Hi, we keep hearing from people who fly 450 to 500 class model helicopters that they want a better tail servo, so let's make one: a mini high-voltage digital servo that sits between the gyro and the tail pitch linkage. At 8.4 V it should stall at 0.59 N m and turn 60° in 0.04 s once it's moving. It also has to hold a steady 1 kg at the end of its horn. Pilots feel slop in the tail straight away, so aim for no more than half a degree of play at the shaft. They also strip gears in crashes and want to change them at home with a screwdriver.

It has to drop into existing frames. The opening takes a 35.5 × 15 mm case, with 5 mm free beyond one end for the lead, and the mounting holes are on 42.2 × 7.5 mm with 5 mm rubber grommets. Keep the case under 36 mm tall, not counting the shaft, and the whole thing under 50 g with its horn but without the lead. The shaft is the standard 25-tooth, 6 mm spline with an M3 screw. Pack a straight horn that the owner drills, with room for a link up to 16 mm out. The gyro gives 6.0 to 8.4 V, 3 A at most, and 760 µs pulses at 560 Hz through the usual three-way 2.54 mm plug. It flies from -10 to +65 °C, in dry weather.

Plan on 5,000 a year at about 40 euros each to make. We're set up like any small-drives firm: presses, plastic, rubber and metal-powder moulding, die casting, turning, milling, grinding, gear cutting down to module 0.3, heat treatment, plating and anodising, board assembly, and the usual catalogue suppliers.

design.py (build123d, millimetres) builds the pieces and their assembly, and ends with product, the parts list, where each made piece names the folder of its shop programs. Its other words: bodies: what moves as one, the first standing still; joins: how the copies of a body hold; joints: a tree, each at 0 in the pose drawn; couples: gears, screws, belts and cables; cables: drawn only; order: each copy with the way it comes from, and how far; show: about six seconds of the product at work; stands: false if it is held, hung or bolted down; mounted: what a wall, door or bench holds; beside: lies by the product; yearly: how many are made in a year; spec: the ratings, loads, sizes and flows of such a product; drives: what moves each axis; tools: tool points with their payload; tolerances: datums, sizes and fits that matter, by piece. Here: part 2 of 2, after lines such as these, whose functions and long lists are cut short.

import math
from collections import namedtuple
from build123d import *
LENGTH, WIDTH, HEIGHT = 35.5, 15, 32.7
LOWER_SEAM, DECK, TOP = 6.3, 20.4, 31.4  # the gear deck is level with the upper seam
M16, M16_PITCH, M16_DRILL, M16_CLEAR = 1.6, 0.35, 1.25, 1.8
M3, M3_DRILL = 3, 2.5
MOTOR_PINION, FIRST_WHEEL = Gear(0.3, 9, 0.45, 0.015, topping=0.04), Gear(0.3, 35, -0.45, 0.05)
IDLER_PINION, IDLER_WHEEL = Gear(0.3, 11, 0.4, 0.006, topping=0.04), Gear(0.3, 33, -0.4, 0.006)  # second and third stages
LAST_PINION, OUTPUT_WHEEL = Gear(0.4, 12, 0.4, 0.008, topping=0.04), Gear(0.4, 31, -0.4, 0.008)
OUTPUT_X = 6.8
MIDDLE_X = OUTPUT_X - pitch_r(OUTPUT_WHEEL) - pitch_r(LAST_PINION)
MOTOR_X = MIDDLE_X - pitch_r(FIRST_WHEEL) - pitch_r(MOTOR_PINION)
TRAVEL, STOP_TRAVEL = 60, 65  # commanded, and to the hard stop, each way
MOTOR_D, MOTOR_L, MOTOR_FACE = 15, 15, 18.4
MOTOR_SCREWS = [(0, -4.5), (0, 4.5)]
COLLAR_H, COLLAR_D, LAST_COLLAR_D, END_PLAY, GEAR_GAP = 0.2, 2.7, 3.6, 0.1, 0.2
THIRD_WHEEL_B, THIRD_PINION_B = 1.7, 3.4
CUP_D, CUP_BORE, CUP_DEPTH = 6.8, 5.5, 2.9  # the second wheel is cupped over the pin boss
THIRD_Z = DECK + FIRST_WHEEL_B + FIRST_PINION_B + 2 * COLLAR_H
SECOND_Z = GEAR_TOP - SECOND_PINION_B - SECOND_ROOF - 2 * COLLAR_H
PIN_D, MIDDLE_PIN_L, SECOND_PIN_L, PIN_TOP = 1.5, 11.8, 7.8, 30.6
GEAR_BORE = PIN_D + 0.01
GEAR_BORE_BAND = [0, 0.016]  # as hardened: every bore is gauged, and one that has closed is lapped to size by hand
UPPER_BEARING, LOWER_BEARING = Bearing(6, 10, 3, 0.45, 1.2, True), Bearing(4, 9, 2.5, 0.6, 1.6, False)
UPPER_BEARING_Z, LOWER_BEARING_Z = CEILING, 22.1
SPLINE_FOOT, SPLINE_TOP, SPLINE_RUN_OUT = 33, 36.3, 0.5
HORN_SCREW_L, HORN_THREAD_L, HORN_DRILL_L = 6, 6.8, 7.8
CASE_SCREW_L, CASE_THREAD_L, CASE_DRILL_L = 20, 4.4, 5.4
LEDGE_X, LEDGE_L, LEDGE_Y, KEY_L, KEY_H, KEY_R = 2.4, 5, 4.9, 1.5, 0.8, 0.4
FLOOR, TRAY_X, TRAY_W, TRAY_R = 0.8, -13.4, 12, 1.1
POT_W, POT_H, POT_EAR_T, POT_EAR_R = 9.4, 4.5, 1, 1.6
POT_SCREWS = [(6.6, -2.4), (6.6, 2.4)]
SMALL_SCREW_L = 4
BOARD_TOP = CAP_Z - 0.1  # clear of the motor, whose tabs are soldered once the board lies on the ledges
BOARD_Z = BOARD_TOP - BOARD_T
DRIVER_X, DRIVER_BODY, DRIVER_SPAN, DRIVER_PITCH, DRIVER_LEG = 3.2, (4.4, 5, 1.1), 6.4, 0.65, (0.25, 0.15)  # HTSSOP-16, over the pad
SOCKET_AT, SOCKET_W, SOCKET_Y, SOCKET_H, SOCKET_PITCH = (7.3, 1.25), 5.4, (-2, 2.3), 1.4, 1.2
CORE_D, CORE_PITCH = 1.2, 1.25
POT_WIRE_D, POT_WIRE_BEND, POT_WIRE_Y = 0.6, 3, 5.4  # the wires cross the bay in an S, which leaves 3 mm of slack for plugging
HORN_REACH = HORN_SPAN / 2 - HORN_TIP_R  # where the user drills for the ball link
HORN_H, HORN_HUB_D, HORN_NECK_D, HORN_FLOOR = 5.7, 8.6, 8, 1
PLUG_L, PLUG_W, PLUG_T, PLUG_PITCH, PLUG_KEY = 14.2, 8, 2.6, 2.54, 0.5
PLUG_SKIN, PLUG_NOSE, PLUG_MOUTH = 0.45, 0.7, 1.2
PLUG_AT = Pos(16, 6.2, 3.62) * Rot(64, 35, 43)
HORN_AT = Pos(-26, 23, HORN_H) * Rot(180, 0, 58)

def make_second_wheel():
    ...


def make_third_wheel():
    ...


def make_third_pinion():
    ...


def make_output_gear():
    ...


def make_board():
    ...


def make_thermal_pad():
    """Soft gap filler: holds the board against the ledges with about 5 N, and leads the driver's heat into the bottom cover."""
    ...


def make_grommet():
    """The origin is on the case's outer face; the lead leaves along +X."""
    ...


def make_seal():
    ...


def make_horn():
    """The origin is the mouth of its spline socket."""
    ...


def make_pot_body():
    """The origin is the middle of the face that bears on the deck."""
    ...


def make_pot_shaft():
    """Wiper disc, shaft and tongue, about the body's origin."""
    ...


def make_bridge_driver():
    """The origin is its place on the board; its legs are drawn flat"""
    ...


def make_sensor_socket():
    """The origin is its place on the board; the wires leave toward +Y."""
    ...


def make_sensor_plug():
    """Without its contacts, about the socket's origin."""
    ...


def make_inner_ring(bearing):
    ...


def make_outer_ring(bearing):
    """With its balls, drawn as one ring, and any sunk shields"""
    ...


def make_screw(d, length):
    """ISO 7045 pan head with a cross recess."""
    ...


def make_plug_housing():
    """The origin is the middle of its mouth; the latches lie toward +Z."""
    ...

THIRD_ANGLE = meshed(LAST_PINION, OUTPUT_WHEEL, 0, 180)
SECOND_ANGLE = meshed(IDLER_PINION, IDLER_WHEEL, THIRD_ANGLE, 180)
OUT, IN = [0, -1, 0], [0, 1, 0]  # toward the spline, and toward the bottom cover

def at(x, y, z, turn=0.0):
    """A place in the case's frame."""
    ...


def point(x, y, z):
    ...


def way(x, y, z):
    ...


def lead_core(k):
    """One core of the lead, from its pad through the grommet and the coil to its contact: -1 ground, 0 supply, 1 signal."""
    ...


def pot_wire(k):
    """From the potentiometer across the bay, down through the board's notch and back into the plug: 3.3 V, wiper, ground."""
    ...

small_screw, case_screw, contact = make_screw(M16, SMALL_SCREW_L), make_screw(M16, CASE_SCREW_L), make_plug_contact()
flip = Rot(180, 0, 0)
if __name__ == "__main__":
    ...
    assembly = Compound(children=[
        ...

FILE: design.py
        at(MOTOR_X, 0, SECOND_Z + COLLAR_H - CUP_DEPTH, SECOND_ANGLE) * make_second_wheel(),  # Second wheel-1
        at(MIDDLE_X, 0, THIRD_Z, THIRD_ANGLE) * make_third_pinion(),  # Third pinion-1
        at(MIDDLE_X, 0, THIRD_Z + COLLAR_H + THIRD_PINION_B, THIRD_ANGLE) * make_third_wheel(),  # Third wheel-1
        at(OUTPUT_X, 0, LOWER_BEARING_Z) * make_output_gear(),  # Output gear-1
        at(OUTPUT_X, 0, LOWER_BEARING_Z) * make_inner_ring(LOWER_BEARING),  # Lower bearing inner ring-1
        at(OUTPUT_X, 0, LOWER_BEARING_Z) * make_outer_ring(LOWER_BEARING),  # Lower bearing outer ring-1
        at(OUTPUT_X, 0, UPPER_BEARING_Z) * make_inner_ring(UPPER_BEARING),  # Upper bearing inner ring-1
        at(OUTPUT_X, 0, UPPER_BEARING_Z) * make_outer_ring(UPPER_BEARING),  # Upper bearing outer ring-1
        at(OUTPUT_X, 0, SPLINE_TOP, 20) * make_screw(M3, HORN_SCREW_L),  # Horn screw-1
        at(OUTPUT_X, 0, MOTOR_FACE) * make_pot_body(),  # Potentiometer body-1
        at(OUTPUT_X, 0, MOTOR_FACE) * make_pot_shaft(),  # Potentiometer shaft-1
        *[at(OUTPUT_X + x, y, MOTOR_FACE - POT_EAR_T) * flip * small_screw for x, y in POT_SCREWS],  # Potentiometer screw
        at(0, 0, BOARD_Z) * make_board(),  # Board-1
        at(DRIVER_X, 0, BOARD_TOP) * make_bridge_driver(),  # Bridge driver-1
        at(*SOCKET_AT, BOARD_Z) * make_sensor_socket(),  # Sensor socket-1
        at(*SOCKET_AT, BOARD_Z) * make_sensor_plug(),  # Sensor plug-1
        at(LEDGE_X, 0, FLOOR) * make_thermal_pad(),  # Thermal pad-1
        at(LENGTH / 2, 0, LOWER_SEAM) * make_grommet(),  # Grommet-1
        at(-LENGTH / 2, 0, LOWER_SEAM) * Plane((0, 0, 0), x_dir=(0, 1, 0), z_dir=(-1, 0, 0)).location * make_seal(),  # Inspection seal-1
        PLUG_AT * make_plug_housing(),  # Plug housing-1
        *[PLUG_AT * Pos(PLUG_NOSE, k * PLUG_PITCH, 0) * contact for k in (-1, 0, 1)],  # Plug contact
        HORN_AT * make_horn(),  # Horn-1
    ])

ALUMINIUM, GEAR_STEEL, BRASS = "aluminium 6061-T6", "case-hardening steel 16MnCr5", "brass C360"
MOTOR = "coreless DC motor 15 x 15, shaft 1.2 with a flat, locating peg, 8.4 V, 2.8 ohm, 23500 rpm, 10 mN m and 3 A at stall"
# It comes set to mid-travel, and the slot's lead-in finds its tongue within 30 degrees; its end stops keep the tongue from going in half a turn out
POT = "servo potentiometer 5k linear, 9.4 square, 220 degrees between end stops, split tongue"
# At stall, with the link 10 mm from the axis, the upper bearing takes up to 142 N and the lower one 132 N: static safeties of 1.5 and 1.7
UPPER, LOWER = "ball bearing MR106ZZ, 6 x 10 x 3, static 218 N", "open ball bearing 618/4, 4 x 9 x 2.5, static 225 N"
PLUG = "JR servo plug, three-way socket, 2.54 pitch, gold-plated crimp contacts, 3 A"
STALL_TORQUE = 0.59  # N m at 8.4 V: 2.8 A through the winding and the driver's 0.2 ohm, x 3.35 mN m/A x 90 x 0.7
copies = lambda name, count: [f"{name}-{k + 1}" for k in range(count)]
hinge = lambda name, x: {"name": name, "type": "hinge", "on": "case", "moves": name, "at": point(x, 0, DECK), "axis": OUT}
stage = lambda follows, drive, pinion, wheel, between: {"follows": follows, "drive": drive, "ratio": -wheel.teeth / pinion.teeth, "between": between}

product = {
    "name": "Mini high-voltage digital tail servo",
    "yearly": 5000,
    "pieces": {
        "Top cover": {"folder": "top_cover", "material": ALUMINIUM, "finish": "anodised aluminium"},
        "Middle case": {"folder": "middle_case", "material": ALUMINIUM, "finish": "#e0283c anodised aluminium"},
        "Bottom cover": {"folder": "bottom_cover", "material": ALUMINIUM, "finish": "anodised aluminium"},
        "Motor pinion": {"folder": "motor_pinion", "material": BRASS, "finish": "brass"},
        "First wheel": {"folder": "first_wheel", "material": GEAR_STEEL, "finish": "steel"},
        "First pinion": {"folder": "first_pinion", "material": GEAR_STEEL, "finish": "steel"},
        "Second wheel": {"folder": "second_wheel", "material": GEAR_STEEL, "finish": "steel"},
        "Second pinion": {"folder": "second_pinion", "material": GEAR_STEEL, "finish": "steel"},
        "Third wheel": {"folder": "third_wheel", "material": GEAR_STEEL, "finish": "steel"},
        "Third pinion": {"folder": "third_pinion", "material": GEAR_STEEL, "finish": "steel"},
        "Output gear": {"folder": "output_gear", "material": GEAR_STEEL, "finish": "#70757d steel"},
        "Board": {"folder": "board", "material": "FR4", "finish": "green plastic"},
        "Thermal pad": {"folder": "thermal_pad", "material": "silicone", "finish": "grey rubber"},
        "Grommet": {"folder": "grommet", "material": "rubber NBR", "finish": "black rubber"},
        "Inspection seal": {"folder": "inspection_seal", "material": "PET", "finish": "white plastic"},
        "Horn": {"folder": "horn", "material": "PA6", "finish": "white plastic"},
        "Motor can": {"bought": MOTOR, "material": "steel, nickel plated", "finish": "nickel", "grams": 10.5,
                      "threads": [{"male": False, "d": M16, "pitch": M16_PITCH, "from": [x, y, 0], "to": [x, y, 1 - SMALL_SCREW_L]} for x, y in MOTOR_SCREWS]},
        "Motor cap": {"bought": MOTOR, "material": "PBT-GF30", "finish": "black plastic", "grams": 0.5},
        "Motor rotor": {"bought": MOTOR, "material": "copper winding on a steel shaft", "finish": "copper", "grams": 2},
        "Potentiometer body": {"bought": POT, "material": "PBT-GF30", "finish": "black plastic", "grams": 0.6},
        "Potentiometer shaft": {"bought": POT, "material": "brass", "finish": "brass", "grams": 0.4},
        "Bridge driver": {"bought": "DRV8874 H-bridge driver chip, HTSSOP-16, 4.5 to 37 V, 6 A, 0.2 ohm", "material": "epoxy on a copper frame", "finish": "black plastic", "grams": 0.06},
        "Sensor socket": {"bought": "JST BM03B-ACHSS board socket, three ways, 1.2 pitch", "material": "PA6-GF30", "finish": "white plastic", "grams": 0.03},
        "Sensor plug": {"bought": "JST ACHR-03V-S plug with crimp contacts, three ways, 1.2 pitch", "material": "PBT-GF30", "finish": "white plastic", "grams": 0.03},
        "Upper bearing inner ring": {"bought": UPPER, "material": "bearing steel", "finish": "steel", "grams": 0.2},
        "Upper bearing outer ring": {"bought": UPPER, "material": "bearing steel", "finish": "steel", "grams": 0.5},
        "Lower bearing inner ring": {"bought": LOWER, "material": "bearing steel", "finish": "steel", "grams": 0.15},
        "Lower bearing outer ring": {"bought": LOWER, "material": "bearing steel", "finish": "steel", "grams": 0.45},
        "Middle pin": {"bought": f"hardened needle roller {PIN_D} x {MIDDLE_PIN_L}, grade 2, ISO 3096", "material": "hardened steel, 60 HRC", "finish": "ground steel", "grams": 0.16},
        "Second pin": {"bought": f"hardened needle roller {PIN_D} x {SECOND_PIN_L}, grade 2, ISO 3096", "material": "hardened steel, 60 HRC", "finish": "ground steel", "grams": 0.11},
        "Case screw": {"bought": f"servo case screw M1.6 x {CASE_SCREW_L}, cross-recessed pan head", "material": "steel, nickel plated", "finish": "nickel", "grams": 0.35,
                       "threads": [{"male": True, "d": M16, "pitch": M16_PITCH, "from": [0, 0, 6 - CASE_SCREW_L], "to": [0, 0, -CASE_SCREW_L]}]},
        "Motor screw": {"bought": f"ISO7045 M1.6x{SMALL_SCREW_L}"},
        "Potentiometer screw": {"bought": f"ISO7045 M1.6x{SMALL_SCREW_L}"},
        "Horn screw": {"bought": f"ISO7045 M3x{HORN_SCREW_L}", "finish": "blackened steel"},
        "Plug housing": {"bought": PLUG, "material": "PA6", "finish": "black plastic", "grams": 0.2},
        "Plug contact": {"bought": PLUG, "material": "phosphor bronze", "finish": "gold", "grams": 0.06},
    },
    "bodies": {
        "case": ["Middle case-1"],
        "output": ["Output gear-1", "Horn screw-1", "Upper bearing inner ring-1", "Lower bearing outer ring-1", "Potentiometer shaft-1"],
        "third gear": ["Third pinion-1", "Third wheel-1"],
        "second gear": ["Second pinion-1", "Second wheel-1"],
        "first gear": ["First pinion-1", "First wheel-1"],
        "rotor": ["Motor rotor-1", "Motor pinion-1"],
    },
    "joins": [
        ["Motor pinion-1", "Motor rotor-1", "press"],  # the flat carries the torque, and the pin boss roofs the pinion in
        *[[f"{n} wheel-1", f"{n} pinion-1", "press"] for n in ("First", "Second", "Third")],
        ["Upper bearing outer ring-1", "Top cover-1", "press"],
        ["Board-1", "Motor cap-1", "solder"],
        *[[part, "Board-1", "solder"] for part in ("Bridge driver-1", "Sensor socket-1")],
        ["Sensor plug-1", "Sensor socket-1", "press"],
        ["Thermal pad-1", "Bottom cover-1", "glue"],
        *[["Inspection seal-1", piece, "glue"] for piece in ("Middle case-1", "Bottom cover-1")],
    ],
    "joints": [
        {**hinge("output", OUTPUT_X), "range": [-TRAVEL, TRAVEL]},  # the controller's range; the lug meets its groove's ends at STOP_TRAVEL
        hinge("third gear", MIDDLE_X),
        hinge("second gear", MOTOR_X),
        hinge("first gear", MIDDLE_X),
        hinge("rotor", MOTOR_X),
    ],
    "couples": [
        stage("third gear", "output", LAST_PINION, OUTPUT_WHEEL, ["Third pinion-1", "Output gear-1"]),
        stage("second gear", "third gear", IDLER_PINION, IDLER_WHEEL, ["Second pinion-1", "Third wheel-1"]),
        stage("first gear", "second gear", IDLER_PINION, IDLER_WHEEL, ["First pinion-1", "Second wheel-1"]),
        stage("rotor", "first gear", MOTOR_PINION, FIRST_WHEEL, ["Motor pinion-1", "First wheel-1"]),
    ],
    # Unloaded and under way it turns 60 degrees in 0.04 s at 8.4 V, as servos are rated, with 4% of the motor's speed left for friction; from rest it takes 0.055 s
    # The rated torque is an estimate, at 0.95 A and 2.5 W in the winding
    "drives": [{"joint": "output", "by": ["Motor can-1", "Motor rotor-1"], "rated": 0.2, "peak": STALL_TORQUE, "speed": 1500, "brake": False}],
    "tools": [{"on": "Output gear-1", "at": point(OUTPUT_X, HORN_REACH, SPLINE_FOOT + HORN_H), "payload_kg": 1}],
    # Supply: 6.0 to 8.4 V, 2.9 A at most, from the gyro through the 3 A plug and the red and brown cores to J1 on the board.
    # Logic: 3.3 V, 10 mA, from regulator U2, for controller U1 and the potentiometer.
    # Command: 760 us pulses at 560 Hz on the orange core, through R1 to U1.
    # Motor: bridge driver U3 (6 A), which drives, brakes or coasts, with its own dead time and cut-outs for a short and for heat; the tabs are soldered into the board at M1.
    # R2 sets U3's current limit to 2.9 A, which holds in a reversal too, and gives U1 the motor's current.
    # Potentiometer: three wires and a keyed plug to socket J2 (3.3 V, wiper, ground), its wiper to U1's converter. There is no holding brake and no stop button.
    # The firmware, loaded at TP1, opens the bridge when the pulses cease or the stall current lasts 0.6 s; it is not written here
    "cables": [
        *[{"d": CORE_D, "finish": f"{colour} plastic", "through": lead_core(k)} for k, colour in ((-1, "#7d3f3c"), (0, "#e8252c"), (1, "#f07a3c"))],
        *[{"d": POT_WIRE_D, "finish": f"{colour} plastic", "through": pot_wire(k)} for k, colour in enumerate(("red", "white", "black"))],
    ],
    "order": [
        {"put": ["Middle case-1"]},
        *[{"group": f"{n.lower()} gear", "steps": [{"put": [f"{n} pinion-1"]}, {"put": [f"{n} wheel-1"], "from": side, "travel": 6}]} for n, side in (("First", IN), ("Second", IN), ("Third", OUT))],
        {"put": ["@first gear"], "from": way(0, 1, 0), "travel": 15},
        {"put": ["Middle pin-1", "Second pin-1"], "from": OUT, "travel": 13},
        {"group": "motor", "steps": [{"put": ["Motor can-1", "Motor cap-1", "Motor rotor-1"]}, {"put": ["Motor pinion-1"], "from": OUT, "travel": 4}]},
        {"put": ["@motor"], "from": IN, "travel": 22},
        {"put": copies("Motor screw", 2), "from": OUT, "travel": 12},
        # The potentiometer comes with its wires and plug, which hang out over the seam until the board is in
        {"put": ["Potentiometer body-1", "Potentiometer shaft-1"], "from": IN, "travel": 26},
        {"put": copies("Potentiometer screw", 2), "from": IN, "travel": 18},
        # Lead, grommet and plug are fitted to the board first and go in with it
        {"put": ["Grommet-1"], "from": IN, "travel": 6},
        {"group": "board", "steps": [{"put": ["Board-1"]}, {"put": ["Bridge driver-1"], "from": OUT, "travel": 3}, {"put": ["Sensor socket-1"], "from": IN, "travel": 3}]},
        {"put": ["@board"], "from": IN, "travel": 6},
        {"put": ["Sensor plug-1"], "from": IN, "travel": 2},
        {"put": ["@second gear"], "from": OUT, "travel": 10},
        {"put": ["Lower bearing inner ring-1", "Lower bearing outer ring-1"], "from": OUT, "travel": 10},
        {"put": ["Output gear-1"], "from": OUT, "travel": 11},
        {"put": ["@third gear"], "from": OUT, "travel": 14},
        {"group": "top", "steps": [{"put": ["Top cover-1"]}, {"put": ["Upper bearing inner ring-1", "Upper bearing outer ring-1"], "from": IN, "travel": 13}]},
        {"put": ["@top"], "from": OUT, "travel": 17},
        {"group": "bottom", "steps": [{"put": ["Bottom cover-1"]}, {"put": ["Thermal pad-1"], "from": OUT, "travel": 8}]},
        {"put": ["@bottom"], "from": IN, "travel": 8},
        {"put": copies("Case screw", 4), "from": IN, "travel": 25},
        {"put": ["Horn screw-1"], "from": OUT, "travel": 8},
        {"put": ["Inspection seal-1"], "from": way(-1, 0, 0), "travel": 8},
        {"put": ["Plug housing-1", *copies("Plug contact", 3)], "from": [0, 0, 1], "travel": 10},
        {"put": ["Horn-1"], "from": [0, 0, 1], "travel": 10},
    ],
    "show": [{"move": {"output": angle}, "seconds": seconds} for angle, seconds in ((TRAVEL, 1.2), (-TRAVEL, 2), (25, 1), (-15, 0.7), (10, 0.6), (0, 0.5))],
    "stands": False,
    "mounted": ["Top cover-1"],
    "beside": ["Horn-1"],
    "tolerances": {f"{n} pinion": {"features": [{"at": [0, 0, PIN_D], "d": GEAR_BORE, "size": GEAR_BORE_BAND}]} for n in ("First", "Second", "Third")},
    "spec": {"grams": 40.7, "volts": 8.4, "loads": [{"joint": "output", "newton_metres": STALL_TORQUE}]},
}
